**Hand-over after visit: stair-climbing glass lifter**

The customer fits windows and shopfronts in buildings without a usable lift. Today four people carry each heavy pane upstairs. They want a battery-powered, walk-behind tracked stair climber with a vacuum glass lifter on it, so that one operator can take a pane up and set it in its opening.

What they need:
- Payload: one flat pane of up to 300 kg, carried on the stairs and set upright in its frame.
- Stairs: 35 to 45 degrees, risers up to 200 mm, 1,000 mm clear width. Finished steps must not be marked.
- Climbing speed at full load: at least 0.12 m/s. At least 50 storeys of 3 m on one charge.
- Panes from 0.9 x 1.5 m upward. Long panes need holding points at least 1.9 m apart.
- When setting, the middle of the pane must reach at least 1.4 m above the floor. The pane turns a quarter either way and swings at least 50 degrees to each side.
- Parked, without a pane: no more than 900 mm deep and 1.9 m high, for the van. It must roll on a level floor.
- Mass with battery: 210 kg at most.
- The operator pushes or pulls with up to 200 N at the handle.
- Building sites, rain and dust: IP54.
- If power fails or the stop is pressed, nothing may run back, drop or let go of the glass.

Volume is 60 machines a year. We are a sheet-metal and welding shop with some machining. At that number we make no moulds or casting patterns, and welded parts have to locate in simple jigs.

The designer's answer:

**What the stairs and the pane ask for**

I take the machine at 198 kg, so 498 kg climbs. At 45 degrees the pull is 498 × 9.81 × sin 45° = 3.45 kN. Belts sliding on plastic, at an assumed friction of 0.2, add 0.7 kN.

The tracks should always rest on two step edges. The edges lie furthest apart on the 35 degree stair: 200 / sin 35° = 349 mm. Two pitches are 698 mm, so the bearing run is 710 mm between roller centres. The nose beyond it rises at 44 degrees to meet the next step.

**Tracks that fold against a mast**

A mast fixed to flat tracks is simpler, but the tracks alone are about 955 mm long, over the 900 mm limit. I hinge them at the mast's foot. Parked, they stand up against it and the machine rests on two wheels, two feet and a castor, 810 mm deep.

The hinge also sets the balance. On a 45 degree stair the folded mast leans back 34.5 degrees. With the lift down, the pane hangs about 130 mm downhill of the belts' tail end and the machine would tip. With the lift up, it lies about 210 mm uphill of it, just enough when the lowest step edge is a whole 200 mm tread further up. Steep stairs are therefore climbed folded, with the lift up.

An actuator of 18 kN unfolds the tracks by 42 degrees. Its lever about the hinge is 205 mm folded and 308 mm unfolded, so it gives at least 3.65 kNm. Folded on level ground with the lift down, the pane asks 300 × 9.81 × 0.69 m = 2.0 kNm; with mast and carriage I estimate 3.0 kNm.

**Drive and brakes**

Each belt runs on a 17-tooth, 14 mm pitch pulley of 37.9 mm pitch radius. Half of 4.15 kN on that radius is 79 Nm, against 90 Nm rated and 190 Nm peak from each gear motor. At 37.5 rpm the belt moves at 0.149 m/s. A 2 Nm spring-applied brake ahead of the 80:1 reducer holds about 160 Nm, and gravity asks 65 Nm.

The endless belts are bought, with non-marking cleats. They slide on polyethylene strips whose groove guides the teeth. A row of small road wheels would need many axles and would drop between step edges. The pulley shaft is carried by the gearbox inside and by a ball bearing in the nose plate outside.

**Lift and arm**

A winch would need its own brake and a slack-rope guard. I use actuators with self-locking screws for lift, tracks and arm.

The lift has 600 mm of stroke and 6 kN. Pane, carriage and arm, about 384 kg by estimate, ask 3.8 kN. The first 8 mm press the castor down and raise the feet, so that the parked machine rolls. Four cam followers run in 7075 rails. On unfolded tracks with the arm fully forward, the pane puts about (2.33 kN × 913 + 1.79 kN × 86) / 345 = 6.6 kN on the lower pair, or 3.3 kN each against 13 kN static.

On flat, unfolded tracks the mast leans back 37.5 degrees. The arm tilts 45 degrees forward, enough to bring the pane upright. Its 18 kN actuator has a lever of at least 159 mm, for a rated 2.86 kNm. The worst pose is again folded on the flat: 300 × 9.81 × 0.664 m = 1.95 kNm, and about 2.25 kNm with the head and cup frame. A 15 kN unit would give 2.38 kNm, only 6% more than that.

**Turning and holding the glass**

Motors for swing and rotation would add mass at the worst place. The pane is held about its middle, so the operator turns it by hand. The swing spindle runs in a greased bronze bush, 60 degrees each way, and the rotation spindle in two taper roller bearings, 90 degrees each way. Both have a clamp lever and an index pin.

Four hand-pumped cups of 75 kg carry 300 kg. Each has its own check valve, so a power cut releases none of them, and one leaking cup cannot empty the others. But three cups hold only 225 kg, so the T-pieces need four more: either set then carries 300 kg alone. What carries them, clear of yoke and sleeves on small panes, has to be worked out. The cups slide on two T-pieces until their centres are 2.14 m apart.

Drawn out and turned a quarter, two cups put 1,472 N on a lever of 768 mm: 1.13 kNm. A solid 31 mm square bar sees about 230 MPa. That is above the 205 MPa yield of 304 stainless, so the sliding cores are tempered 420 stainless at 600 MPa. This steel is not welded; a tenon pins it into a 304 stem. The cores' index holes and stop grooves raise the stress locally; fatigue there has to be worked out before release. The yoke tubes are 40 x 40 x 4.

**Handle and controls**

The handle draws out along the mast, because the rising lift column would otherwise strike its bridge. A sensor under the bridge stops the lift 100 mm short. The bow is 20 mm solid bar: 100 N a leg × 394 mm gives 50 MPa. The control pod clips on the handle or on the bow, so the operator can take the better place.

**Made in a welding shop**

Posts are S355 box section, sawn and drilled in a jig. Beams, housings and brackets are laser-cut and folded, mostly from 3 mm sheet, then welded and powder-coated. The glass arm and the skid, nose and knee plates are stainless; the skid plate stands 28 mm behind the cleats' tips. Lugs get their pin holes drilled through in pairs after welding, and the head's bearing seats are bored after welding, because heat moves them. Shafts, pins and rollers are turned. The pod alone is printed in PA12, since one shape holds display, stick and seals. No made piece needs a mould or casting pattern. The welding jigs have yet to be drawn, to show that simple ones will do.

**Power, cables and stopping**

A 24 V, 55 Ah pack hangs on hooks beside the controller and lifts off. An 80 A fuse and a contactor feed the tracks at 23 A rated each; the actuators take 12 A, one at a time. The track cables loop round the hinge in conduit and continue in a steel pipe. The arm's conduit hangs in a loop that follows the lift. Coiled cords serve the handle. One contact of the stop button opens the contactor; the other drops brakes and relays.

**Assembly and service**

The mast is welded first, then gets its controller, rails, lift, handle and wheels. The track unit is built aside. Each endless belt enters the open beam already laid round its pulley and two rollers; the drive shaft then slides in with its bearing and nose plate. The unit is pinned to the mast, followed by arm, head and cup frame. Belts are tensioned by screws at the tail. Through a crank socket on each actuator, a dead machine can be lowered and folded by hand.

**Check against the brief**

- 300 kg on stairs: missed. Drives and four sound cups carry it by calculation, but nothing makes up for a leaking cup, and the balance is to be tested. At 45 degrees the pane's centre lies at most 10 mm uphill of the lowest step edge at the worst moment. Draw-out skids, with polyethylene soles to spare the steps, must lengthen the run at the tail by a step pitch, 200 / sin 45° = 283 mm. Their guides, locks and strength have to be worked out. The move onto the top landing needs a leg at the noses, and is to be tested too.
- 300 kg set upright: missed. Above 225 kg nothing makes up for a leaking cup here either. On flat tracks I rate it at 65 kg with the lift down, 150 kg at 300 mm and 300 kg only from 500 mm up. The pane's overhang ahead of the tail axle shrinks from 0.46 to 0.15 m over that travel. Outriggers would help, but add mass and width. The tail skids must do their work, locked before the arm can tilt, and an interlock must tie their reach to the lift's height: left at 283 mm, they would stand 0.13 m ahead of the glass at 500 mm up and meet the wall first. Whether they then carry 300 kg at every height, lift down included, is still to be calculated.
- Pane middle: met, 1.6 m against 1.4 m. A 300 kg pane can be set only between about 1.53 and 1.6 m.
- Quarter turn and swing: met, 90 and 60 degrees each way, against 90 and 50.
- Pane sizes: met with the four cups drawn; parked, the cups cover 0.77 x 1.32 m of the smallest pane's 0.9 x 1.5 m and spread to 2.14 m centres against 1.9 m. The four further cups must fit that pane too.
- Stair width: met, 559 mm over the tracks and 770 mm over the cups, of 1,000 mm.
- Stair angle and risers: met on the flight, always two edges under the run, with 12 mm to spare at 35 degrees. The start from the floor is to be tested: the nose pulley's axis is 193 mm up, so the edge of a 200 mm riser lies 7 mm above it and the cleats must pull the nose over. If they fail to, the nose axis must rise above 200 mm, and belt length and folding room have to be worked out anew.
- Speed: met, 0.149 m/s against 0.12 m/s.
- Charge: about 120 storeys, from 1,320 Wh and 1.1 kW for 35 s each; to be tested.
- Parked size: met as drawn, 810 mm deep and 1.68 m high against 900 mm and 1.9 m; the skids and leg must stow inside that.
- Rolling on the level: met, with the feet raised about 2.6 mm by the castor, but with at most 75 kg on board and the lift down.
- Mass: open. The model has 198 kg, and the parts still to be added must stay within 12 kg. Four cups alone take 4.3 kg of that, without what carries them; if skids and leg don't fit the rest, other parts must get lighter.
- Handle force: met in the bow, 50 MPa at 200 N against a yield of 205 MPa; the grip of its clamps is to be tested.
- Unmarked steps and IP54: to be tested.
- Power loss: brakes, self-locking screws and check valves are there to hold everything; to be tested.

Weak spots remain. Parked, the centre of gravity lies about 7 mm ahead of the feet, so the castor must stay down; interlocks see to that. Folded on the flat with the lift up, the pane alone would ask 3.7 kNm of the track actuator, so at the top of a steep stair the tracks must be unfolded while they tip onto the landing, at only 0.9 degrees a second. A self-locking powered leg at the noses must hold the machine meanwhile and let it down in turns with the unfolding, a few degrees at a time, because only one actuator may run; its force and stroke have to be worked out.

The model that follows doesn't have the four further cups, the tail skids with their interlock or the landing leg yet. I hold back its release until they are in and fit the 12 kg left, and the cores' fatigue is worked out; the nose can wait for the first stair test.

design.py (build123d, millimetres) builds the pieces and their assembly, and ends with product, the parts list, where each made piece names the folder of its shop programs. Its other words: bodies: what moves as one, the first standing still; joins: how the copies of a body hold; joints: a tree, each at 0 in the pose drawn; stops: copies that meet at the end of a range; loops: pins that close a linkage; couples: gears, screws, belts and cables; cables: drawn only; order: each copy with the way it comes from, and how far; show: about six seconds of the product at work; yearly: how many are made in a year; spec: the ratings, loads, sizes and flows of such a product; drives: what moves each axis; tools: tool points with their payload. Part 1 of 5:

FILE: design.py
"""Tracked stair-climbing glass lifter, 300 kg, parked: mast upright, tracks folded, lift down."""
import functools
import math

from build123d import *

X, Y, Z = Vector(1, 0, 0), Vector(0, 1, 0), Vector(0, 0, 1)
SHEET, PLATE, LUG = 3, 5, 6  # thicknesses that recur
PILOT = 3.2  # for the 4.2 tapping screws of the covers
CLEAR = {3: 3.4, 4: 4.5, 5: 5.5, 6: 6.6, 8: 9, 10: 11, 12: 13.5}  # clearance holes for metric screws
PIN_D, PIN_HOLE, EYE_W, LUG_GAP, LUG_R = 12, 12.2, 25, 26, 16  # all actuator pins, eyes and lugs

# ---- mast
POST_W, POST_D, POST_WALL, POST_X = 30, 50, 3, 172
POST_IN, POST_OUT, POST_Y = POST_X - POST_W / 2, POST_X + POST_W / 2, POST_D / 2
POST_BOTTOM, POST_TOP = 8, 1222
RAIL_SCREWS, STOP_SCREW_Z, ACCESS_D = (244, 483, 720, 1165), 1002, 11
RAIL_PINS, RAIL_PIN_D = range(215, 1200, 195), 8  # spring pins take the rollers' load across the rail
PLUNGER_Z, LEVER_Z, STRAP_KNOB_Z, HOOK_ZS = 1146, 1193, 76, (624, 1094)
RAIL_T, RAIL_GAP, RAIL_EDGE, RAIL_BOTTOM = 9, 32.5, 132, 200  # the channel in which the rollers run
FOOT_TOP, FOOT_BAR_H = 200, 30
FOOT_WINDOW, FOOT_WINDOW_X, FOOT_WINDOW_Z = (64, 110), 53, 78
FOOT_HOLE_D, FOOT_HOLE_X, FOOT_HOLE_Z = 30, 132, 72
BACK_T, BACK_Z, BACK_WINDOW, BACK_WINDOW_Z = 5, (170, 525), (150, 190, 15), 310  # back plate behind the lift actuator, open where the battery covers it
BACK_Y = -POST_Y - BACK_T
TOP_BAR, TOP_BAR_Z = (60, 25, 3), 1094  # height, depth, wall
MID_BAR, MID_BAR_Z = (60, 40, 5), 810
TOP_BAR_CHEEK = [(-50, 1064), (10, 1064, 4), (10, 1124, 4), (-50, 1124)]
GUSSET = [(10, 775, 4), (10, 927, 4), (-33, 927, 8), (-70, 832, 20), (-70, 775, 12)]
CONDUIT_CLIP, CLIP_SLOPE, CLIP_EAR, ARM_CONDUIT_D = (-45, 808), 53, 16, 16  # on the left gusset
HINGE, HINGE_D, HINGE_LUG_X, HINGE_LUG_T = (-57, 33), 16, 163, 10  # 1 of play a side between bushes and sector plates
WHEEL, WHEEL_D, WHEEL_W, WHEEL_HUB, WHEEL_X, WHEEL_BORE = (-135, 62.5), 125, 38, 46, 128.5, 15
GRIP_D, GRIP_WALL, FOAM_D, GRIP_BEND = 20, 2, 26, 40
LOW_GRIP_Z, LOW_GRIP_Y, LOW_GRIP_ROOT, LOW_GRIP_SPLAY, LOW_GRIP_END = 1110, -172, 164, 45, 38

# ---- battery and controller
BATTERY_X, BATTERY_W, BATTERY_Y, BATTERY_Z, BATTERY_T = 73, 188, (-150, -45), (144, 574), 1.5
BATTERY_STUDS, BATTERY_LIFT, BATTERY_CATCH = ((-103, 500), (-62, 392)), 22, 7  # to unhook it, push it toward the mast, then lift it
BATTERY_PAD, BATTERY_PAD_Z = (50, 16), 450  # foam that presses the studs back under the lips of their slots
BATTERY_SCREWS, BATTERY_SCREW_Y, BATTERY_HANDLE_Z = (180, 552), -55, 472
ISOLATOR_Y, BATTERY_GLAND, CHARGE_SOCKET, FUSE_CAP = -122, (30, -66), (-84, 549), (-123, 553)
CELLS, CELL_COLLAR_ZS, CELL_COLLAR_H, CELL_BLOCK, BATTERY_SEAL = (160, 92, 385), (200, 400), 60, (48, 70), (3, 0.8)  # the seal's section, and how far the shell squeezes it
CELL_OFFSET = 2.5  # the pack lies toward the tray, clear of the handle's screws
BOX_X, BOX_W, BOX_RIM, BOX_Z, BOX_T, BOX_LIP = -99, 138, -126, (170, 465), 2, 20
LID_W, LID_SCREW, LID_GAP, GASKET = 142, (50, 14), 2, (7, 3)  # the foam is squeezed by a third
BOX_INLET, BOX_OUTLET, LIFT_CABLE, INLET_D, LIFT_CABLE_D = (-92, -85), (-80, -85), (-60, 325), 25, 16
SUPPLY_PLUG, ARM_PLUG, PLUG_SCREWS = (-52, -80), (-132, -80), (-33, 33)
BOARD, BOARD_Z, BOARD_HOLES, BOARD_RISE = (124, 120), 397, (110, 108), 10
BOARD_PLUGS = {"power": (-41, -52), "track": (-14, -52), "lift": (14, -52), "arm": (42, -52), "brakes": (-42, 53), "contactor": (-29, 53), "logic": (-16, 53), "driver": (0, 53), "stop": (18, 53), "pod": (38, 53),
               "track pot": (56, 42), "lift pot": (56, 29), "arm pot": (56, 16), "bridge": (56, 3)}
DRIVER, DRIVER_Z, CONTACTOR, FUSE, BRANCH_FUSES, UNIT_FLANGE = (108, 70, 36), 228, (-130, 298), (-68, 298), (-125, 326), 4

# ---- lift carriage
LIFT, LIFT_JACK, LIFT_Y, LIFT_PINS = 600, 8, 9, (222, 1098)  # the first 8 of the stroke press the castor down, and raise the feet for rolling
CARRIAGE_X, CARRIAGE_SIDE, CARRIAGE_FRONT, CARRIAGE_TOP = 170, (30, 40, 2), 69, 1122
CARRIAGE_BAR, CARRIAGE_BAR_ZS = (40, 25, 2), (28, 235, 580, 1102)
CARRIAGE_PLATE_T, CARRIAGE_PLATE_TOP = 2, 600
CARRIAGE_REAR = CARRIAGE_FRONT - CARRIAGE_BAR[1]
COLUMN, COLUMN_BOTTOM, COLUMN_CAP_T = (60, 65, 2), 560, 8
COLUMN_Y = CARRIAGE_REAR - COLUMN[1] / 2
ROLLER_ZS, ROLLER_BRACKET_X, ROLLER_BRACKET_T = CARRIAGE_BAR_ZS[1:3], 118.5, 10
BASE_BOLT_X, BASE_BOLT_Z, PAD_T = 140, 66, 10

# ---- handle
HANDLE_W, HANDLE_D, GROOVE_W, GROOVE_DEEP, HANDLE_PORT = 20, 40, 11.5, 3, 13
HANDLE_Z, SHOE_T, HANDLE_RANGE, HANDLE_PITCH, HANDLE_NOTCH_D = (232, 1366), 12, (-77, 767), 100, 6.5
BRIDGE, BRIDGE_Y, BRIDGE_Z, BRIDGE_END_Z, BRIDGE_END_T = (50, 40, 3), 2, 1341, (1302, 1368), 10
BRIDGE_END_W, BRIDGE_BOLTS = 44, ((-12, 1327), (12, 1327))  # through the solid flanks of the handle post
CHEEK_PINS, CHEEK_PIN_D = [(y, z) for y in (-14, 14) for z in (1315, 1339)], 5  # spring pins take the bow's moment
BRIDGE_HALF, BRIDGE_REAR = POST_X - HANDLE_W / 2 - BRIDGE_END_T, BRIDGE_Y - BRIDGE[1] / 2
CORD_X, CORD_SCREW_X = 96, 22
STOP_BUTTON_X, STOP_ACCESS_D, SENSOR_D = 70, 22, 18  # the button on top of the bridge; under it the hole for its plug, and the sensor over the column
TOP_GRIP_ROOT, TOP_GRIP_SPLAY, TOP_GRIP_REACH, TOP_GRIP_RISE, TOP_GRIP_END = 136, 42, 139, 9, 48
BOW_RANGE, BOW_LEVER_TURN, BOW_EYE_T, SERRATED = (-116, 31), 14, 8, (27, 3.5)
BOW_PIVOT, BOW_LEAN, BOW_X, BOW_L, BOW_BEND, BOW_START, BOW_BARE = (-4, 1352), 45.5, 207, 394, 55, 22, (78, 50)
POD_AT, POD_LEAN, POD_DEEP, POD_WALL = (-121, 1342), 21, 34, 2.5
POD = [(0, 126, 20), (-49, 113, 8), (-43, 35, 60), (-37, -41, 34), (37, -41, 34), (43, 35, 60), (49, 113, 8)]
POD_SCREWS, POD_GASKET = ((0, 117), (-37, 66), (37, 66), (-16, -26), (16, -26)), 1
DISPLAY, DISPLAY_Y, DISPLAY_BEZEL, DISPLAY_BOARD = (64, 16), 93, (71, 24, 7), (80, 36, 1.6)  # the standard 1602 module
POD_STUD_X, POD_STUD_Y, POD_STUD_D, POD_SLOT, POD_RISE = 20, 10, 8, 7.2, 2.6  # two rubber studs click into the slots of either cradle

# ---- track unit. Its places are (b, a): a along the bearing run from the tail axle, b toward the mast
TAIL, TRACK_LEAN, TRACK_X, UNFOLD = (-168, 74), 10.5, 221, 42
KNEE, NOSE, RETURN = (0, 710), (145, 860), (70, 682)
WHEEL_R, RETURN_R, AXLE_D = 36, 22, 17
IDLER_BORE, IDLER_D, IDLER_W, IDLER_FLANGE = 20, 37, 9, (24, 2)  # ball bearings 61904 on flanged sleeves
BELT_W, BELT_T, CLEAT_H, CLEATS, CLEAT_TOP, CLEAT_FLANK = 70, 7, 5, 45, 25, 4
TEETH, TEETH_GROOVE = (40, 5), (41, 6)  # the belt's middle row of teeth, and the groove in strips and rollers that guides it
BEAM_W, BEAM_TOP, BEAM_EDGE, BEAM_TAIL, BEAM_END = 80, 62, -11, -26, (617, 638)
BEAM_IN, BEAM_OUT = TRACK_X - BEAM_W / 2, TRACK_X + BEAM_W / 2
GUARD_SLOPE, GUARD_TOP, GUARD_RUN = 22.3, 54, (-206, 39)
COVER_SLOPE, COVER_R, COVER_HALF, COVER_SCREW_X = 37.5, 37.5, 177.5, 155
COVER_RUN, CAP_RUN, COVER_SCREWS, CAP_SCREW, CAP_T, COVER_T = (28, 148), (46, -30), (38, 139), -20, 1.5, 2
LOUVRE_X, LOUVRE_FIRST, LOUVRE_PITCH, LOUVRE_LENGTHS, LOUVRE_W = 87, 62, 15, (98, 88, 78, 68), 4
HOUSING_A, SKID_B, SKID_FROM, SKID_END, SKID_SCREW = 650, -20, 130, 640, (165, 686)
STRIP_W, STRIP_TONGUE, LONG_STRIP, SHORT_STRIP = 86, 9, (50, 670), (68, 170)
LONG_STRIP_SCREWS, SHORT_STRIP_SCREWS = (76, 598, 632), (82, 155)
NOSE_SCREWS, NOSE_BOSS_D, NOSE_BOSS_H, NOSE_SEAT, NOSE_BEARING_D = ((48, 15), (48, -15)), 42, 16, 13, 34.98
NOSE_PINS, NOSE_PIN_D = ((44, 0), (39, -28)), 5  # the plate finds its place on the shaft, its nuts float, and these pins then fix it
GEARBOX_D, GEARBOX_L, GEARBOX_PCD, GEARBOX_PILOT, MOTOR_AT, MOTOR_SLOPE = 70, 128, 56, 40, 95, 30
KEYWAY = 7.97  # P9 for the 8 key
SHAFT_D, KEY, KEY_ZS, PULLEY_W, PULLEY_GAP, PULLEY_FLOAT = 25, (50, 8, 7), (-25, 40), 64, 8, 1  # DIN 6885 key
PULLEY_TEETH, BELT_PITCH, BELT_CORD = 17, 14, 1.4  # HTD 14M: the cords lie 1.4 outside the pulley
PULLEY_R = PULLEY_TEETH * BELT_PITCH / math.tau - BELT_CORD
TENSION, TENSION_BLOCK_A, TENSION_X, TAIL_DISC_D, TAIL_BOSS_D = 6, (41, 53), 7, 68, 30
SECTOR_BOLTS, SECTOR_BOLT_B, SECTOR_IN = (66, 110, 218), 23, BEAM_IN - LUG
CROSS, CROSS_AT, CROSS_BORE, SOCKET_D, SOCKET_WALL, SOCKET_X = (40, 45, 5), (14.5, 181), 18, 35, 3, 150  # cold-formed box section
TRACK_ACTUATOR_X, TRACK_PIN, MAST_PIN = -59.5, (2, 231), (-101, 795)  # a lever of 205 about the hinge when folded
PIPE_B, PIPE_X, PIPE_FOOT, PIPE_WALL = 9.5, -163, (-96, 186), 1.5

# ---- glass arm
BASE_Y = CARRIAGE_FRONT + CARRIAGE_PLATE_T
BASE_HALF, BASE_TOP, BASE_BOTTOM, BASE_NOSE, BASE_SHOULDER = 186, 97, 42, (45, 240), 100
ARM_POST, ARM_POST_TOP = (80, 40, 5), CARRIAGE_TOP + COLUMN_CAP_T
ARM_FOOT, ARM_FOOT_Y = (40, 80, 5), (BASE_Y + ARM_POST[1], 240)
HOOK_SCREW_X, HOOK_SCREW_Y = 16, 12
CASTOR_Y, CASTOR_D, CASTOR_W, CASTOR_TRAIL = 185, 60, 40, 20
ARM_PIVOT, ARM_D, ARM_WALL, ARM_Z, ARM_PIN_D, TILT = (284, 121), 60, 4, (200, 676), 25, 45
ARM_BUSH = (ARM_PIN_D, 28, 11.5, 35, 1.5)  # bore, outside, length, flange, lip: one in each cheek of the fork
FORK_BOTTOM, FORK_SLOT, FORK_DEEP, FORK_FLATS, FORK_FLAT_H = 96, 33.4, 74, 54, 50
ARM_PINS = ((144, 234), (222, 636))
SWING, SWING_R, SWING_D, SWING_TAB_T, SWING_LEVER_TURN = 60, 95, 40, 10, 40
SWING_STEP, SWING_PIN_R, SWING_INDEX_D, SWING_NECK, SWING_PAD_T, NIPPLE_Z = 30, 58, 10.5, 12, 2, 783  # index holes, the clamp bolt's square neck, its linings, and the grease nipple
QUADRANT_TOP, SLEEVE_BOTTOM, SLEEVE_BORE = 686, 688, 46
HEAD_Z, HUB_D, HUB_Y, TAPER, TAPER_YS, INDEX_Y = 830, 75, (206, 330), (35, 62, 18), (240, 308), 221
DISC_D, DISC_SLOT_R, FIXED_DISC_T, TURNING_DISC_T, TURNING_DISC_Y, ROTATION = 285, 114, 4, 4, 335, 90
FLANGE_T, FLANGE_EAR, FLANGE_GAP = 12, 32, 0.1  # a thick plate let into the turning disc carries the yoke's screws and the lever's stud
DISC_SLOT_W, DISC_TAPER, HUB_PILOT = 12.5, ((142, -22), (30, -135)), (68, 3.5)
INDEX_D, INDEX_T, INDEX_SQUARE, INDEX_NOTCH = 60, 12, 24, (10.3, 8)  # the notched disc inside the hub

# ---- cup frame
YOKE, YOKE_Y, YOKE_HALF, YOKE_BAR_W, YOKE_BAR_T, YOKE_SCREW = (40, 40, 4), 375, 302, 40, 8, (56, 62)
STEM, STEM_TOP, STEM_PITCH, STEM_PIN_Z, STEM_KNOB_Z, STEM_RANGE = (35, 35, 5), 574, 100, 258, 224, (-22, 518)
STEM_Z = (YOKE_HALF - STEM_RANGE[0], STEM_TOP)  # pushed in, the stem's end meets the yoke's mouth
CORE_BAR, CORE, CORE_EDGE, CORE_Z = 32, 31, 1, (-330, 414)  # the stem slides on a solid core, which has 1 of play in the yoke and so is slimmer than the stem
CORE_TENON, CORE_ROOT_R, CORE_PIN_D, CORE_PIN_Z = 24.7, 1, 10, STEM_PIN_Z + STEM_PITCH  # the core's tenon is pinned in the stem through its first hole
CORE_NOTCH_DEEP, PLUNGER_SEAT = 4.5, (14.5, 2)  # the core's blind index holes, and the spot face that lets the yoke's plunger reach them
YOKE_STOP_Z, STEM_GROOVE = 200, (8.5, 4)  # a screw in the yoke runs in this groove of the core and keeps the stem in
NOTCH_D, YOKE_EYE_Z = 7.5, 185  # the index holes are wide enough for the 6 pins to catch
SLEEVE, SLEEVE_HALF, SLEEVE_PIN_X, SLEEVE_KNOB_X = (30, 30, 2), 150, -100, -76
SLEEVE_Y = YOKE_Y + STEM[1] / 2 + SLEEVE[1] / 2
CUP_ARM, CUP_ARM_END, CUP_ARM_PITCH, CUP_ARM_OUT = (25, 25, 3), 146, 50, 200
CUP_X, CUP_Z, CUP_FACE, CUP_D, PUMP_D = 278, 552, 465, 214, 33  # a 200 cup is 214 over its lip
CUP_FILTER, CUP_FILTER_Z = (12, 2), -72
BRACKET_W, BRACKET_H, BRACKET_DEEP, BRACKET_BOLTS = 68, 104, (-30, 33), ((-21.5, 39), (-21.5, -39), (22.5, 39), (22.5, -39))


# ---------------------------------------------------------------- ways of drawing
def ahead(origin, angle, run, aside=0):
    """The point run along a line that leans angle from the second axis, and aside to its right."""
    s, c = math.sin(math.radians(angle)), math.cos(math.radians(angle))
    return origin[0] + run * s + aside * c, origin[1] + run * c - aside * s


NOSE_SLOPE = math.degrees(math.atan2(NOSE[0] - KNEE[0], NOSE[1] - KNEE[1]))


def on_guard(run, out):
    return ahead(NOSE, GUARD_SLOPE, run, out)


def on_cover(run, out):
    return ahead(NOSE, COVER_SLOPE + 180, run, out)


def on_nose(run, out):
    return ahead(NOSE, NOSE_SLOPE + 180, run, out)


def from_track(point):
    return ahead(TAIL, -TRACK_LEAN, point[1], point[0])


def to_track(point):
    return ahead((0, 0), TRACK_LEAN, point[1] - TAIL[1], point[0] - TAIL[0])


def outline(corners):
    """A face from corners (u, v), or (u, v, radius) where the corner is rounded."""
    points, edges, ends = [Vector(c[0], c[1]) for c in corners], [], []
    for k, here in enumerate(points):
        back, on = (points[k - 1] - here).normalized(), (points[(k + 1) % len(points)] - here).normalized()
        radius, half = corners[k][2] if len(corners[k]) > 2 else 0, math.radians(back.get_angle(on)) / 2
        leg = radius / math.tan(half)
        ends.append((here + back * leg, here + (back + on).normalized() * (radius / math.sin(half) - radius), here + on * leg))
    for k, (first, middle, last) in enumerate(ends):
        if (ends[k - 1][2] - first).length > 1e-6:
            edges.append(Edge.make_line(ends[k - 1][2], first))
        if (first - last).length > 1e-6:
            edges.append(Edge.make_three_point_arc(first, middle, last))
    face = Face(Wire(edges))
    return face if face.normal_at().Z > 0 else -face


def folded(line, thickness, radius=None):
    """The section of a folded sheet: line is its outer face, and turns left at every bend."""
    radius, points, inner = radius or thickness, [Vector(*p) for p in line], []
    lefts = [Z.cross((b - a).normalized()) for a, b in zip(points, points[1:])]
    for k, here in enumerate(points):
        one, two = lefts[max(k - 1, 0)], lefts[min(k, len(lefts) - 1)]
        inner.append(here + (one + two) * (thickness / (1 + one.dot(two))))
    bend = [0, *[1] * (len(points) - 2), 0]
    return outline([(p.X, p.Y, (radius + thickness) * b) for p, b in zip(points, bend)] + [(p.X, p.Y, radius * b) for p, b in zip(inner, bend)][::-1])


def eye(root, centre, radius, root_end):
    """A lug's outline: straight from both ends of its root to a round end about centre."""
    middle, ends = Vector(*centre), []
    way = 1 if (Vector(*root) - middle).cross(Vector(*root_end) - middle).Z < 0 else -1
    for point, turn in ((root, way), (root_end, -way)):
        out = Vector(*point) - middle
        ends.append(middle + out.normalized().rotate(Axis.Z, turn * math.degrees(math.acos(radius / out.length))) * radius)
    tip = middle + Z.cross(ends[0] - ends[1]).normalized() * radius * way
    face = Face(Wire([Edge.make_line(root, ends[0]), Edge.make_three_point_arc(ends[0], tip, ends[1]), Edge.make_line(ends[1], root_end), Edge.make_line(root_end, root)]))
    return face if face.normal_at().Z > 0 else -face


def rounded(width, height, radius, at=(0, 0)):
    return outline([(at[0] + i * width / 2, at[1] + k * height / 2, radius) for i, k in ((-1, -1), (1, -1), (1, 1), (-1, 1))])


def disc(diameter, at=(0, 0)):
    return Face(Wire.make_circle(diameter / 2, Plane((*at, 0))))


def arc_slot(radius, width, middle, half):
    """A slot along an arc, half degrees to each side of the direction middle."""
    with BuildSketch(mode=Mode.PRIVATE) as slot:
        SlotArc(Edge.make_circle(radius, start_angle=middle - half, end_angle=middle + half), width)
    return slot.sketch.face()


def drill(at, along, diameter, depth, sink=0):
    """A hole in the piece that is being built; sink is the diameter of its countersink."""
    add(Solid.make_cylinder(diameter / 2, depth, Plane(at, z_dir=along)), mode=Mode.SUBTRACT)
    if sink:
        add(Solid.make_cone(sink / 2, diameter / 2, (sink - diameter) / 2, Plane(at, z_dir=along)), mode=Mode.SUBTRACT)


def block(xs, ys, zs, mode=Mode.ADD):
    """A box between limits, in the piece that is being built."""
    add(Solid.make_box(xs[1] - xs[0], ys[1] - ys[0], zs[1] - zs[0], Plane((xs[0], ys[0], zs[0]))), mode=mode)


def rod(at, along, diameter, length):
    """A cylinder, in the piece that is being built."""
    add(Solid.make_cylinder(diameter / 2, length, Plane(at, z_dir=along)))


def prism(face, plane, start, end, mode=Mode.ADD):
    """A face laid on plane and extruded from start to end, in the piece that is being built."""
    extrude(plane.offset(start) * face, amount=end - start, dir=plane.z_dir, mode=mode)


def plate(face, thickness, plane=Plane.YZ, holes=(), windows=()):
    """A flat piece on plane; holes are (u, v, diameter), with the countersink's diameter after it if there is one."""
    with BuildPart() as part:
        prism(face, plane, 0, thickness)
        for window in windows:
            prism(window, plane, 0, thickness, Mode.SUBTRACT)
        for u, v, diameter, *sink in holes:
            drill(plane.from_local_coords((u, v, thickness)), -plane.z_dir, diameter, thickness, *sink)
    return part.part


def corner_of(section):
    return section[2] + 1 if section[2] < 5 else section[2]


def tube(section, start, end, holes=()):
    """A length of box section (width, depth, wall) along z; holes are (at, along, diameter, depth)."""
    width, depth, wall = section
    with BuildPart() as part:
        prism(rounded(width, depth, corner_of(section)), Plane.XY, start, end)
        prism(rounded(width - 2 * wall, depth - 2 * wall, corner_of(section) - wall), Plane.XY, start, end, Mode.SUBTRACT)
        for hole in holes:
            drill(*hole)
    return part.part


def apex(section):
    """From a square tube's axis to its rounded corner."""
    return section[0] / math.sqrt(2) - corner_of(section) * (math.sqrt(2) - 1)


def profile(steps, start, inside, edge=0.5):
    """Points (r, z) of steps (diameter, length), with the edges broken."""
    sign, points, z = -1 if inside else 1, [], start
    for k, (diameter, length) in enumerate(steps):
        neighbours = [steps[j] if 0 <= j < len(steps) else (diameter - sign * 9, 9) for j in (k - 1, k + 1)]
        first, last = (edge if sign * (diameter - other) > 1.9 and length > 1.5 and wide > 3 and diameter else 0 for other, wide in neighbours)
        r = diameter / 2
        points += [(r - sign * first, z), (r, z + first)][not first:] + [(r, z + length - last), (r - sign * last, z + length)][:1 + bool(last)]
        z += length
    return points


def turned(outside, inside=(), start=0, edge=0.5):
    """A turned piece along z: the steps (diameter, length) of its outside and of its bore, both from start."""
    length = sum(step[1] for step in outside)
    points = profile(outside, start, False, edge) + profile(inside or [(0, length)], start, True, edge)[::-1]
    with BuildPart() as part:
        with BuildSketch(Plane.XZ):
            Polygon(*points, align=None)
        revolve(axis=Axis.Z)
    return part.part


def ring(outer, bore, length, start=0):
    with BuildPart() as part:
        rod((0, 0, start), Z, outer, length)
        if bore:
            drill((0, 0, start), Z, bore, length)
    return part.part


def bent_tube(corners, radius, diameter, wall=None):
    """Round tube through corners in the XY plane, bent at each with radius; without a wall it is solid."""
    with BuildPart() as part:
        with BuildLine() as path:
            FilletPolyline(*corners, radius=radius)
        with BuildSketch(Plane(Vector(*corners[0]), z_dir=Vector(*corners[1]) - Vector(*corners[0]))):
            Circle(diameter / 2)
            if wall:
                Circle(diameter / 2 - wall, mode=Mode.SUBTRACT)
        sweep(path=path.wire())
    return part.part


CIRCLIPS = {12: (11.5, 1, 2.1), 16: (15.2, 1, 2.4)}  # DIN 471: groove, thickness, width


def pin_steps(diameter, grip, head):
    """A headed pin with a circlip groove; its head lies below z = 0."""
    return {"outside": [head, (diameter - 0.05, grip + 0.2), (CIRCLIPS[diameter][0], 1.3), (diameter - 0.05, 2)], "start": -head[1]}


# ---- turned pieces: steps (diameter, length)
ACTUATOR_PIN = pin_steps(PIN_D, LUG_GAP + 2 * LUG, (18, 3))
COLUMN_PIN = pin_steps(PIN_D, COLUMN[0] + 2 * SHEET, (18, 3))
WHEEL_TUBE = {"outside": [(WHEEL_BORE - 0.1, WHEEL_HUB + 1)], "inside": [(12.2, WHEEL_HUB + 1)], "edge": 0.1}
HINGE_PIN = pin_steps(HINGE_D, BEAM_IN - HINGE_LUG_X + 1, (30, 5))
ARM_PIN = {"outside": [(35, 4), (ARM_PIN_D - 0.04, FORK_FLATS + 0.4)], "inside": [(0, FORK_FLATS - 17.6), (10, 22)], "start": -4}
LEVER_BOSS = {"outside": [(18, 34)], "inside": [(9, 18), (8, 16)]}
BOW_BOSS_L = BOW_X - BOW_EYE_T / 2 - 2 * SERRATED[1] - POST_OUT
BOW_BOSS = {"outside": [(20, BOW_BOSS_L)], "inside": [(8, BOW_BOSS_L)]}
COLUMN_BOSS = {"outside": [(21.8, 17), (28, SHEET)], "inside": [(PIN_HOLE, 20)]}
BATTERY_STUD = {"outside": [(10, 4.5), (16, 2)]}
CROSS_AXLE = {"outside": [(22, 2), (AXLE_D - 0.01, BEAM_W - 0.7)], "inside": [(0, 63.3), (6, 18)], "start": -2}  # it ends short of the knee plate, so that its screw clamps the walls
TAIL_AXLE = {"outside": [(AXLE_D - 0.01, 99)], "inside": [(8, 20), (0, 59), (8, 20)], "start": -49.5}
TAIL_DISC = {"outside": [(TAIL_DISC_D, SHEET), (TAIL_BOSS_D, 11)], "inside": [(AXLE_D + 0.1, 10), (9, 4)]}
TRACK_ROLLER = {"outside": [(2 * WHEEL_R, BELT_W)], "inside": [(IDLER_D - 0.02, IDLER_W), (33, BELT_W - 2 * IDLER_W), (IDLER_D - 0.02, IDLER_W)], "start": -BELT_W / 2}
IDLER_SLEEVE = {"outside": [(IDLER_BORE - 0.5, BELT_W / 2 - IDLER_W), (IDLER_BORE + 0.01, IDLER_W), IDLER_FLANGE], "inside": [(AXLE_D + 0.1, BELT_W / 2 + IDLER_FLANGE[1])], "edge": 0.3}  # pressed into its bearing; two meet in the roller's middle
RETURN_ROLLER = {**TRACK_ROLLER, "outside": [(2 * RETURN_R, BELT_W)]}
DRIVE_SHAFT = {"outside": [(SHAFT_D - 0.02, 54 + PULLEY_GAP + PULLEY_W + PULLEY_FLOAT), (32, 4), (22, 6), (AXLE_D + 0.01, 10)], "start": -54}  # slides into gearbox and pulley; the nose bearing keeps it there
ARM_SPIGOT = ARM_D - 2 * ARM_WALL - 0.3
ARM_FORK = {"outside": [(ARM_D, ARM_Z[0] - FORK_BOTTOM), (ARM_SPIGOT, 15)]}
SWING_SPINDLE = {"outside": [(ARM_SPIGOT, 20), (ARM_D, QUADRANT_TOP - ARM_Z[1]), (SWING_D - 0.06, 92)], "start": -20}
SWING_BUSH = {"outside": [(55, 2), (SLEEVE_BORE + 0.05, 86)], "inside": [(SWING_D + 0.07, 88)], "start": -2}  # pressing it in closes the bore by 0.04
SWING_SLEEVE = {"outside": [(ARM_D, 116)], "inside": [(SLEEVE_BORE, 88), (43, 28)]}
HUB = {"outside": [(HUB_D, HUB_Y[1] - HUB_Y[0]), HUB_PILOT], "inside": [(TAPER[1] - 0.03, TAPER_YS[0] + TAPER[2] - HUB_Y[0]), (55, TAPER_YS[1] - TAPER_YS[0] - TAPER[2]), (TAPER[1] - 0.03, HUB_Y[1] + HUB_PILOT[1] - TAPER_YS[1])]}
ROTATION_SPINDLE = {"outside": [(32, 12.5), (35, 10), (32.6, 3), (35, 85), (44, 21), (70, YOKE_BAR_T - 0.5)], "inside": [(8, 20), (0, 119)], "start": 9.5}  # from the hub's rear
KNOB_BOSS = {"outside": [(18, 20)], "inside": [(CLEAR[10], 8), (10, 12)]}
KNOB_NOTCH = 7


# ---------------------------------------------------------------- mast
POST = (POST_W, POST_D, POST_WALL)


def make_post():
    side = POST_W / 2
    outer = [(z, ACCESS_D) for z in RAIL_SCREWS] + [(STOP_SCREW_Z, 6), (STRAP_KNOB_Z, 9), (PLUNGER_Z, 10), (LEVER_Z, CLEAR[8])]
    inner = [(z, CLEAR[6]) for z in RAIL_SCREWS] + [(z, RAIL_PIN_D) for z in RAIL_PINS]
    return tube(POST, POST_BOTTOM, POST_TOP, [((side, 0, z), -X, d, POST_WALL) for z, d in outer] + [((-side, 0, z), X, d, POST_WALL) for z, d in inner])


def make_post_cap():
    reach = POST_OUT - RAIL_EDGE
    return plate(rounded(reach, POST_D, 4, (POST_W / 2 - reach / 2, 0)), SHEET, Plane.XY, windows=[rounded(HANDLE_W + 0.6, HANDLE_D + 0.6, 3), rounded(2 * (POST_IN - RAIL_T - RAIL_EDGE), RAIL_GAP + 1, 3, (POST_W / 2 - reach, 0))])


def make_rail():
    deep = POST_IN - RAIL_EDGE
    with BuildPart() as rail:
        block((-POST_Y, POST_Y), (0, deep), (RAIL_BOTTOM, POST_TOP - 0.5))
        block((-RAIL_GAP / 2, RAIL_GAP / 2), (RAIL_T, deep), (RAIL_BOTTOM, POST_TOP), Mode.SUBTRACT)
        for z in RAIL_SCREWS:
            drill((0, 0, z), Y, 6, RAIL_T)
        for z in RAIL_PINS:
            drill((0, 0, z), Y, RAIL_PIN_D, RAIL_T)
    return rail.part


def make_foot_front():
    with BuildPart() as foot:
        prism(folded([(-POST_Y, POST_BOTTOM), (POST_Y, POST_BOTTOM), (POST_Y, FOOT_TOP - FOOT_BAR_H)], SHEET), Plane.YZ, -POST_IN, POST_IN)
        for side in (-1, 1):
            drill((side * FOOT_HOLE_X, POST_Y, FOOT_HOLE_Z), -Y, FOOT_HOLE_D, SHEET)
    return foot.part


def make_foot_rear():
    low, high = POST_BOTTOM + SHEET, FOOT_TOP - FOOT_BAR_H
    return plate(rounded(2 * POST_IN, high - low, 0, (0, (low + high) / 2)), SHEET, Plane.XZ, windows=[rounded(*FOOT_WINDOW, 22, (side * FOOT_WINDOW_X, FOOT_WINDOW_Z)) for side in (-1, 1)])


def make_foot_bar():
    return tube(POST, -POST_IN, POST_IN)


def make_top_bar():
    holes = []
    for side in (-1, 1):
        way = Vector(0, math.cos(math.radians(LOW_GRIP_SPLAY)), -side * math.sin(math.radians(LOW_GRIP_SPLAY)))
        holes.append((Vector(TOP_BAR_Z - LOW_GRIP_Z, -TOP_BAR[1] / 2, side * LOW_GRIP_ROOT) - way * 12, way, GRIP_D, 27))
    return tube(TOP_BAR, -POST_OUT, POST_OUT, holes)


def make_mid_bar():
    return tube(MID_BAR, -POST_OUT, POST_OUT)


def make_top_cheek():
    return plate(outline(TOP_BAR_CHEEK), SHEET)


def make_gusset():
    return plate(outline(GUSSET), SHEET, holes=[(*ahead(CONDUIT_CLIP, CLIP_SLOPE, 0, -CLIP_EAR), 5)])


def make_mast_lug():
    root = -POST_Y - MID_BAR[1]
    return plate(eye((root, MID_BAR_Z + 24), MAST_PIN, LUG_R, (root, MID_BAR_Z - 24)), LUG, holes=[(*MAST_PIN, PIN_HOLE)])


def make_lift_lug():
    return plate(eye((-12, FOOT_TOP), (LIFT_Y, LIFT_PINS[0]), 14, (21, FOOT_TOP)), LUG, holes=[(LIFT_Y, LIFT_PINS[0], PIN_HOLE)])


def make_hinge_lug():
    return plate(eye((-POST_Y, 90), HINGE, 20, (-POST_Y, 12)), HINGE_LUG_T, holes=[(*HINGE, HINGE_D + 2)])


def make_wheel_fork():
    y, z = WHEEL
    corners = [(-POST_Y, 14), (-POST_Y, 150), (-55, z + 18, 40), (y - 18, z + 18, 18), (y - 18, z - 14, 18)]
    return plate(outline(corners), PLATE, holes=[(y, z, 12.2)])


def make_hook():
    return plate(eye((0, -10), (15, 0), 12, (0, 10)), PLATE, Plane.XY, holes=[(15, 0, 14)])


def make_lever_boss():
    return turned(**LEVER_BOSS)


def grip_path(root, splay, reach, end, bare=-13):
    """Half a grip bar, from the face that it enters (y = 0) round one bend toward the middle."""
    return [ahead((root, 0), 180 - splay, bare), (root + reach * math.tan(math.radians(splay)), -reach), (end, -reach)]


LOW_GRIP = (LOW_GRIP_ROOT, LOW_GRIP_SPLAY, -LOW_GRIP_Y - POST_Y - TOP_BAR[1], LOW_GRIP_END)
TOP_GRIP = (TOP_GRIP_ROOT, TOP_GRIP_SPLAY, TOP_GRIP_REACH, TOP_GRIP_END)
FOAM_WALL = (FOAM_D - GRIP_D) / 2


def make_low_grip():
    return bent_tube(grip_path(*LOW_GRIP), GRIP_BEND, GRIP_D, GRIP_WALL)


def make_low_grip_foam():
    return bent_tube(grip_path(*LOW_GRIP[:3], LOW_GRIP_END + 3, 17), GRIP_BEND, FOAM_D, FOAM_WALL)


def make_low_cradle():
    half = LOW_GRIP_END
    return plate(folded([(-half, 16), (-half, -18), (half, -18), (half, 16)], SHEET), 34, Plane.XY.offset(-17))


# ---------------------------------------------------------------- battery and controller
BOARD_SPOTS = [(i * BOARD_HOLES[0] / 2, k * BOARD_HOLES[1] / 2) for i in (-1, 1) for k in (-1, 1)]
DRIVER_SPOTS = [(i * (DRIVER[0] / 2 - 7), k * (DRIVER[1] / 2 + 6)) for i in (-1, 1) for k in (-1, 1)]
EAR_SPOTS = [(-24, 0), (24, 0)]  # on the contactor and the fuse holders
UNIT_SCREWS = [(BOX_X + u, DRIVER_Z + v) for u, v in DRIVER_SPOTS] + [(x + u, z) for x, z in (CONTACTOR, FUSE, BRANCH_FUSES) for u, _ in EAR_SPOTS]


def make_back_plate():
    holes = [(BOX_X + u, BOARD_Z + v, 3) for u, v in BOARD_SPOTS] + [(x, z, 4) for x, z in UNIT_SCREWS] + [(*LIFT_CABLE, LIFT_CABLE_D)]
    return plate(rounded(2 * POST_OUT - 8, BACK_Z[1] - BACK_Z[0], 3, (0, sum(BACK_Z) / 2)), BACK_T, Plane.XZ, holes, [rounded(*BACK_WINDOW, (BATTERY_X, BACK_WINDOW_Z))])


def box_shelf(holes):
    """Top or bottom of the controller box: its lip stands outward, and takes the lid's screws outside the gasket."""
    half = BOX_W / 2 - BOX_T
    with BuildPart() as shelf:
        prism(folded([(BOX_RIM, BOX_LIP), (BOX_RIM, -BOX_T), (BACK_Y, -BOX_T)], BOX_T), Plane.YZ, -half, half)
        for side in (-1, 1):
            drill((side * LID_SCREW[0], BOX_RIM, LID_SCREW[1]), Y, PILOT, BOX_T)
        for x, y, diameter in holes:
            drill((x, y, 0), -Z, diameter, BOX_T)
    return shelf.part


def make_box_top():
    return box_shelf([(BOX_INLET[0] - BOX_X, BOX_INLET[1], INLET_D)] + [(x - BOX_X, y, 20) for x, y in (SUPPLY_PLUG, ARM_PLUG)] + [(x - BOX_X, y + v, PILOT) for x, y in (SUPPLY_PLUG, ARM_PLUG) for v in PLUG_SCREWS])


def make_box_bottom():
    return box_shelf([(BOX_X - BOX_OUTLET[0], BOX_OUTLET[1], 30)])


def make_box_side():
    low, high = ([(BACK_Y, z), (BOX_RIM + 4 + BOX_LIP, z), (BOX_RIM + 4, z + out * BOX_LIP), (BOX_RIM, z + out * BOX_LIP)] for z, out in zip(BOX_Z, (-1, 1)))
    return plate(outline(low + high[::-1]), BOX_T)


BOX_H = BOX_Z[1] - BOX_Z[0]
LID_SPOTS = [(i * LID_SCREW[0], k * (BOX_H / 2 + LID_SCREW[1])) for i in (-1, 1) for k in (-1, 1)]


def make_box_cover():
    return plate(rounded(LID_W, BOX_H + 2 * BOX_LIP, 3), BOX_T, Plane.XY, [(u, v, CLEAR[4]) for u, v in LID_SPOTS])


def make_board():
    return plate(rounded(*BOARD, 0), 1.6, Plane.XY, [(u, v, 3.2) for u, v in BOARD_SPOTS])


def make_battery_hook():
    """Both studs drop into slots and slide back under a lip; the lower one leaves by a gate."""
    (y1, z1), (y2, z2) = BATTERY_STUDS
    w, gate = 5.2, z2 + BATTERY_LIFT
    front, rear = BATTERY_CATCH + w, BATTERY_CATCH - w
    upper, lower = ([(y + front, z - 5, w), (y - w, z - 5, 5), (y - w, z + w, 5), (y + rear, z + w, 1)] for y, z in BATTERY_STUDS)
    corners = [(BACK_Y, 370), (BACK_Y, 385), (-43, 385, 3), (-43, 510, 3), (BACK_Y, 510), (BACK_Y, BACK_Z[1]), (y1 + front, BACK_Z[1], 3), *upper, (y1 + rear, z1 + 14, 3), (-130, z1 + 14, 12), (-130, 474, 14), (-74, 466, 14),
               (-74, gate + 7, 3), (y2 + front, gate + 7, w), *lower, (y2 + rear, gate - 7, 3), (-74, gate - 7, 3), (-74, 370, 6)]
    return plate(outline(corners), SHEET)


def make_battery_shell():
    half, (rear, front) = BATTERY_W / 2, BATTERY_Y
    with BuildPart() as shell:
        prism(folded([(-half, front), (-half, rear), (half, rear), (half, front)], BATTERY_T), Plane.XY, *BATTERY_Z)
        for side in (-1, 1):
            drill((side * 24, rear, BATTERY_HANDLE_Z), Y, 3, BATTERY_T)
            for z in BATTERY_SCREWS:
                drill((side * half, BATTERY_SCREW_Y, z), -side * X, CLEAR[4], BATTERY_T)
        prism(rounded(32, 26, 2, CHARGE_SOCKET), Plane.YZ, half - BATTERY_T, half, Mode.SUBTRACT)
        drill((half, *FUSE_CAP), -X, 16.3, BATTERY_T)
    return shell.part


def make_battery_tray():
    half, (rear, front), (low, high), t = BATTERY_W / 2 - BATTERY_T, BATTERY_Y, BATTERY_Z, BATTERY_T
    with BuildPart() as tray:
        prism(folded([(rear, low), (front, low), (front, high), (rear, high)], t), Plane.YZ, -half, half)
        prism(outline([(0.2 - half, front), (0.2 - half, rear + t + 0.2, 2), (half - 0.2, rear + t + 0.2, 2), (half - 0.2, front)]), Plane.XY, low, high, Mode.INTERSECT)
        for xs in ((-half, -half + 2 * t + 1), (half - 2 * t - 1, half)):  # corner reliefs
            block(xs, (front - 2 * t - 1, front), (low, high), Mode.SUBTRACT)
        prism(folded([(half, front - 18), (half, front), (-half, front), (-half, front - 18)], t), Plane.XY, low + 5, high - 5)
        for side in (-1, 1):
            for z in BATTERY_SCREWS:
                drill((side * half, BATTERY_SCREW_Y, z), -side * X, 3.2, t)
        drill((0, ISOLATOR_Y, high), -Z, 22.3, t)
        drill((*BATTERY_GLAND, high), -Z, 20, t)
    return tray.part


def make_battery_stud():
    return turned(**BATTERY_STUD)


# ---------------------------------------------------------------- lift carriage
CARRIAGE_IN, CARRIAGE_OUT = CARRIAGE_X - CARRIAGE_SIDE[0] / 2, CARRIAGE_X + CARRIAGE_SIDE[0] / 2


def make_carriage_side():
    return tube(CARRIAGE_SIDE, POST_BOTTOM, CARRIAGE_TOP, [((CARRIAGE_SIDE[0] / 2, 0, STRAP_KNOB_Z), -X, 9, CARRIAGE_SIDE[2])])


def make_carriage_bar():
    return tube(CARRIAGE_BAR, -CARRIAGE_IN, CARRIAGE_IN)


def make_carriage_plate():
    height = CARRIAGE_PLATE_TOP - POST_BOTTOM
    return plate(rounded(2 * CARRIAGE_OUT - 8, height, 3, (0, POST_BOTTOM + height / 2)), CARRIAGE_PLATE_T, Plane.XZ, [(side * BASE_BOLT_X, BASE_BOLT_Z, CLEAR[10]) for side in (-1, 1)])


def make_bolt_pad():
    return plate(rounded(24, 30, 3), PAD_T, Plane.XZ, [(0, 0, 10)])


def make_column():
    return tube(COLUMN, COLUMN_BOTTOM, CARRIAGE_TOP, [((COLUMN[0] / 2, LIFT_Y - COLUMN_Y, LIFT_PINS[1]), -X, 22, COLUMN[0])])


def make_column_cap():
    return plate(rounded(COLUMN[0], COLUMN[1], corner_of(COLUMN)), COLUMN_CAP_T, Plane.XY, [(side * HOOK_SCREW_X, HOOK_SCREW_Y - COLUMN_Y, 8) for side in (-1, 1)])


def make_column_boss():
    return turned(**COLUMN_BOSS)


def make_roller_bracket():
    return plate(eye((CARRIAGE_REAR, -17), (0, 0), 21, (CARRIAGE_REAR, 17)), ROLLER_BRACKET_T, holes=[(0, 0, 12.1)])


def make_side_pad():
    return plate(disc(43), SHEET, Plane.XY, [(0, 0, 23.3)])


# ---------------------------------------------------------------- handle
def handle_section():
    w, d, g, floor = HANDLE_W / 2, HANDLE_D / 2, GROOVE_W / 2, HANDLE_W / 2 - GROOVE_DEEP
    half = [(w, -d, 6), (w, -g, 1.5), (floor, -g), (floor, g), (w, g, 1.5), (w, d, 6)]
    return outline(half + [(-p[0], -p[1], *p[2:]) for p in half])


HANDLE_HOLLOW = (8, 14, 2)


def make_handle_post():
    with BuildPart() as post:
        prism(handle_section(), Plane.XY, *HANDLE_Z)
        prism(rounded(*HANDLE_HOLLOW), Plane.XY, *HANDLE_Z, Mode.SUBTRACT)
        for side in (-1, 1):
            drill((0, side * HANDLE_PORT, HANDLE_Z[0]), Z, 6, 18)
        for y, z in BRIDGE_BOLTS:
            drill((HANDLE_W / 2, y, z), -X, CLEAR[6], HANDLE_W)
        for y, z in CHEEK_PINS:
            drill((HANDLE_W / 2, y, z), -X, CHEEK_PIN_D, HANDLE_W)
        for k in range(8):  # for the index plunger
            drill((HANDLE_W / 2, 0, PLUNGER_Z - k * HANDLE_PITCH), -X, HANDLE_NOTCH_D, HANDLE_W / 2)
    return post.part


def make_handle_shoe():
    w, d, g = POST_W / 2 - POST_WALL - 0.3, POST_Y - POST_WALL - 0.3, GROOVE_W / 2
    corners = [(w, -d, 2), (w, d, 2), (-w, d, 2), (-w, g), (-w + 4.5, g), (-w + 4.5, -g), (-w, -g), (-w, -d, 2)]
    return plate(outline(corners), SHOE_T, Plane.XY, [(0, side * HANDLE_PORT, CLEAR[6]) for side in (-1, 1)])

def make_bridge():
    rear, rise, splay = -BRIDGE[1] / 2, math.radians(TOP_GRIP_RISE), math.radians(TOP_GRIP_SPLAY)
    under = BRIDGE[0] / 2
    holes = [((-under, 0, STOP_BUTTON_X), X, 16, BRIDGE[2]), ((under, 0, STOP_BUTTON_X), -X, STOP_ACCESS_D, BRIDGE[2]), ((under, 0, 0), -X, SENSOR_D, BRIDGE[2])]
    for side in (-1, 1):
        way = Vector(math.cos(splay) * math.sin(rise), math.cos(splay) * math.cos(rise), -side * math.sin(splay))
        holes += [(Vector(0, rear, side * TOP_GRIP_ROOT) - way * 12, way, GRIP_D, 27), ((0, rear, side * CORD_X), Y, 12, BRIDGE[2])]
        holes += [((0, rear, side * CORD_X + x), Y, 3, BRIDGE[2]) for x in (-CORD_SCREW_X, CORD_SCREW_X)]
    return tube(BRIDGE, -BRIDGE_HALF, BRIDGE_HALF, holes)


def make_bridge_end():
    return plate(rounded(BRIDGE_END_W, BRIDGE_END_Z[1] - BRIDGE_END_Z[0], 3, (BRIDGE_Y, sum(BRIDGE_END_Z) / 2)), BRIDGE_END_T, holes=[(*spot, 6) for spot in BRIDGE_BOLTS])


def make_bridge_cheek():
    return plate(rounded(BRIDGE_END_W, BRIDGE_END_Z[1] - BRIDGE_END_Z[0], 3, (0, sum(BRIDGE_END_Z) / 2)), PLATE, holes=[(*spot, CLEAR[6], 13.5) for spot in BRIDGE_BOLTS] + [(*spot, CHEEK_PIN_D) for spot in CHEEK_PINS])


def make_cord_guard():
    ear = CORD_SCREW_X + 4
    half = [(15, -22, 2), (15, 0, 4), (ear, 0), (ear, -2), (17, -2, 2), (17, -24, 4)]
    with BuildPart() as guard:
        prism(outline(half + [(-p[0], *p[1:]) for p in half[::-1]]), Plane.XY, -21, 21)
        for side in (-1, 1):
            drill((side * CORD_SCREW_X, 0, 0), -Y, CLEAR[3], 2)
    return guard.part


def make_bow_boss():
    return turned(**BOW_BOSS)


def make_top_grip():
    return bent_tube(grip_path(*TOP_GRIP), GRIP_BEND, GRIP_D, GRIP_WALL)


def make_top_grip_foam():
    return bent_tube(grip_path(*TOP_GRIP[:3], TOP_GRIP_END + 3, 18), GRIP_BEND, FOAM_D, FOAM_WALL)


def stud_slots(seat, mouth):
    """Two slots for the pod's studs, open at the top and narrower than their seats."""
    with BuildSketch(mode=Mode.PRIVATE) as slots:
        for x in (-POD_STUD_X, POD_STUD_X):
            add(disc(POD_STUD_D, (x, seat)))
            add(outline([(x + side * wide / 2, v) for side in (-1, 1) for wide, v in ((POD_SLOT, seat), (POD_SLOT, mouth - 4), (POD_SLOT + 4, mouth + 4), (POD_SLOT + 4, mouth + 10))[::-side]]))
    return slots.sketch.faces()


def make_pod_cradle():
    half, back, top = TOP_GRIP_END, -POD_DEEP - 2 * SHEET - POD_RISE, 24
    with BuildPart() as cradle:
        prism(folded([(-half, 56), (-half, back), (half, back), (half, 56)], SHEET), Plane.XZ, -top, 22)
        prism(outline([(-22, back), (-22, 56, 16), (top, 56, 16), (top, back)]), Plane.YZ, -half, half, Mode.INTERSECT)
        for slot in stud_slots(POD_STUD_Y, top):
            prism(slot, Plane.XY, back, back + SHEET, Mode.SUBTRACT)
    return cradle.part


def pod_face(inset):
    with BuildSketch(mode=Mode.PRIVATE) as face:
        add(outline(POD))
        if inset:
            offset(amount=-inset)
    return face.sketch.face()


def make_pod_shell():
    with BuildPart() as shell:
        prism(pod_face(0), Plane.XY, POD_GASKET - POD_DEEP, 0)
        fillet(shell.edges().group_by(Axis.Z)[-1], 3)
        prism(pod_face(POD_WALL), Plane.XY, -POD_DEEP, -POD_WALL, Mode.SUBTRACT)
        for u, v in POD_SCREWS:
            rod((u, v, -POD_DEEP), Z, 8, POD_DEEP - POD_WALL)
            drill((u, v, -POD_DEEP), Z, 2.3, 10)
        prism(rounded(*DISPLAY, 1, (0, DISPLAY_Y)), Plane.XY, -POD_WALL, 0, Mode.SUBTRACT)
        prism(rounded(16, 3, 1, (0, 44)), Plane.XY, -POD_WALL, 0, Mode.SUBTRACT)  # for the keypad's tail
        drill((0, 0, 0), -Z, 22.3, POD_WALL)
        block((-10, 10), (POD[3][1] + 2, POD[3][1] + POD_WALL + 1.1), (POD_GASKET - POD_DEEP, -POD_WALL))  # a flat seat for the nut
        drill((0, POD[3][1], -POD_DEEP / 2), Y, 12.3, 6)
    return shell.part


def make_pod_back():
    with BuildPart() as back:
        prism(pod_face(0), Plane.XY, 0, SHEET)
        for u in (-POD_STUD_X, POD_STUD_X):
            rod((u, POD_STUD_Y, SHEET), Z, 10, 8)
            drill((u, POD_STUD_Y, 0), Z, 3.3, SHEET + 6)
        for u, v in POD_SCREWS:
            drill((u, v, 0), Z, 3.3, SHEET)
    return back.part


BOW_PATH = [(-BOW_X, BOW_START), (-BOW_X, BOW_L), (BOW_X, BOW_L), (BOW_X, BOW_START)]


def make_bow():
    return bent_tube(BOW_PATH, BOW_BEND, GRIP_D)  # solid bar


def make_bow_foam():
    return bent_tube([(BOW_X, BOW_BARE[0]), (BOW_X, BOW_L), (BOW_BARE[1], BOW_L)], BOW_BEND, FOAM_D, FOAM_WALL)


def make_bow_eye():
    root = GRIP_D / 2 + 2
    return plate(eye((BOW_START, -root), (0, 0), SERRATED[0] / 2, (BOW_START, root)), BOW_EYE_T, Plane.YZ.offset(-BOW_EYE_T / 2), [(0, 0, 8.2)])


def make_bow_cradle():
    with BuildPart() as cradle:
        prism(outline([(-39, -14), (-24, -30, 10), (24, -30, 10), (39, -14), (39, 60, 3), (0, 68, 40), (-39, 60, 3)]), Plane.XY, 0, 2)
        prism(folded([(-44, 32), (-44, 0), (44, 0), (44, 32)], 2), Plane.XZ, -16, 6)
        for slot in stud_slots(50, 64):
            prism(slot, Plane.XY, 0, 2, Mode.SUBTRACT)
        prism(rounded(32, 14, 3, (0, 26)), Plane.XY, 0, 2, Mode.SUBTRACT)
    return cradle.part


SADDLE_BOTTOM = -GRIP_D / 2 - 1 - SHEET


def make_bow_saddle():
    half, low = GRIP_D / 2 + 0.3 + SHEET, SADDLE_BOTTOM
    with BuildPart() as saddle:
        prism(folded([(-half, GRIP_D / 2), (-half, low), (half, low), (half, GRIP_D / 2)], SHEET), Plane.YZ, -32, 32)
        drill((0, 0, low), Z, CLEAR[6], SHEET)
    return saddle.part


# ---------------------------------------------------------------- track unit
HALF = BEAM_W / 2
CROSS_B, CROSS_A = CROSS_AT


def make_beam():
    with BuildPart() as beam:
        prism(folded([(HALF, -40), (HALF, BEAM_TOP), (-HALF, BEAM_TOP), (-HALF, -40)], SHEET), Plane.XY, BEAM_TAIL, BEAM_END[1])
        side = [(BEAM_TOP, BEAM_TAIL), (BEAM_TOP, BEAM_END[1]), (BEAM_TOP - 2 * SHEET - 2, BEAM_END[1]), (BEAM_EDGE, BEAM_END[0]), (BEAM_EDGE, 40), (-24, 20, 20), (-24, BEAM_TAIL, 22)]
        prism(outline(side), Plane.YZ, -HALF, HALF, Mode.INTERSECT)
        prism(rounded(AXLE_D + 0.3, AXLE_D + 0.3 + 2 * TENSION, AXLE_D / 2 + 0.15), Plane.YZ, -HALF, HALF, Mode.SUBTRACT)  # the tail axle slides to tension the belt
        for a in LONG_STRIP_SCREWS[:2]:
            drill((-HALF, 0, a), X, CLEAR[4], BEAM_W)
        for a in SECTOR_BOLTS:
            drill((-HALF, SECTOR_BOLT_B, a), X, CLEAR[10], SHEET)
    return beam.part


GUARD_PLANE = Plane((0, *NOSE), x_dir=X, z_dir=(0, *ahead((0, 0), GUARD_SLOPE, 1)))
GUARD_HEEL, BEAM_HEEL = on_guard(GUARD_RUN[0], GUARD_TOP - 2 * SHEET - 2), (BEAM_TOP - 2 * SHEET - 2, BEAM_END[1])
GEARBOX_SPOTS = [ahead(NOSE, MOTOR_SLOPE + 30 + 60 * k, GEARBOX_PCD / 2) for k in range(6)]


GUARD_KNEE = [on_nose(SHORT_STRIP[0] - 2, -BEAM_EDGE), on_nose(SHORT_STRIP[1] + 2, -BEAM_EDGE), on_nose(SHORT_STRIP[1] + 2, 26), (-26, KNEE[1] + 10.5, 26), (-26, LONG_STRIP[1] + 2), (BEAM_EDGE, LONG_STRIP[1] + 2),
              (BEAM_EDGE, BEAM_END[0]), BEAM_HEEL, (BEAM_TOP + 1, BEAM_END[1]), GUARD_HEEL, on_guard(GUARD_RUN[0], GUARD_TOP), on_guard(GUARD_RUN[1], GUARD_TOP)]
GUARD_HOLES = [(*KNEE, AXLE_D + 0.2), (*RETURN, AXLE_D + 0.2), (0, LONG_STRIP_SCREWS[2], CLEAR[4]), (*on_nose(SHORT_STRIP_SCREWS[0], 0), CLEAR[4])]
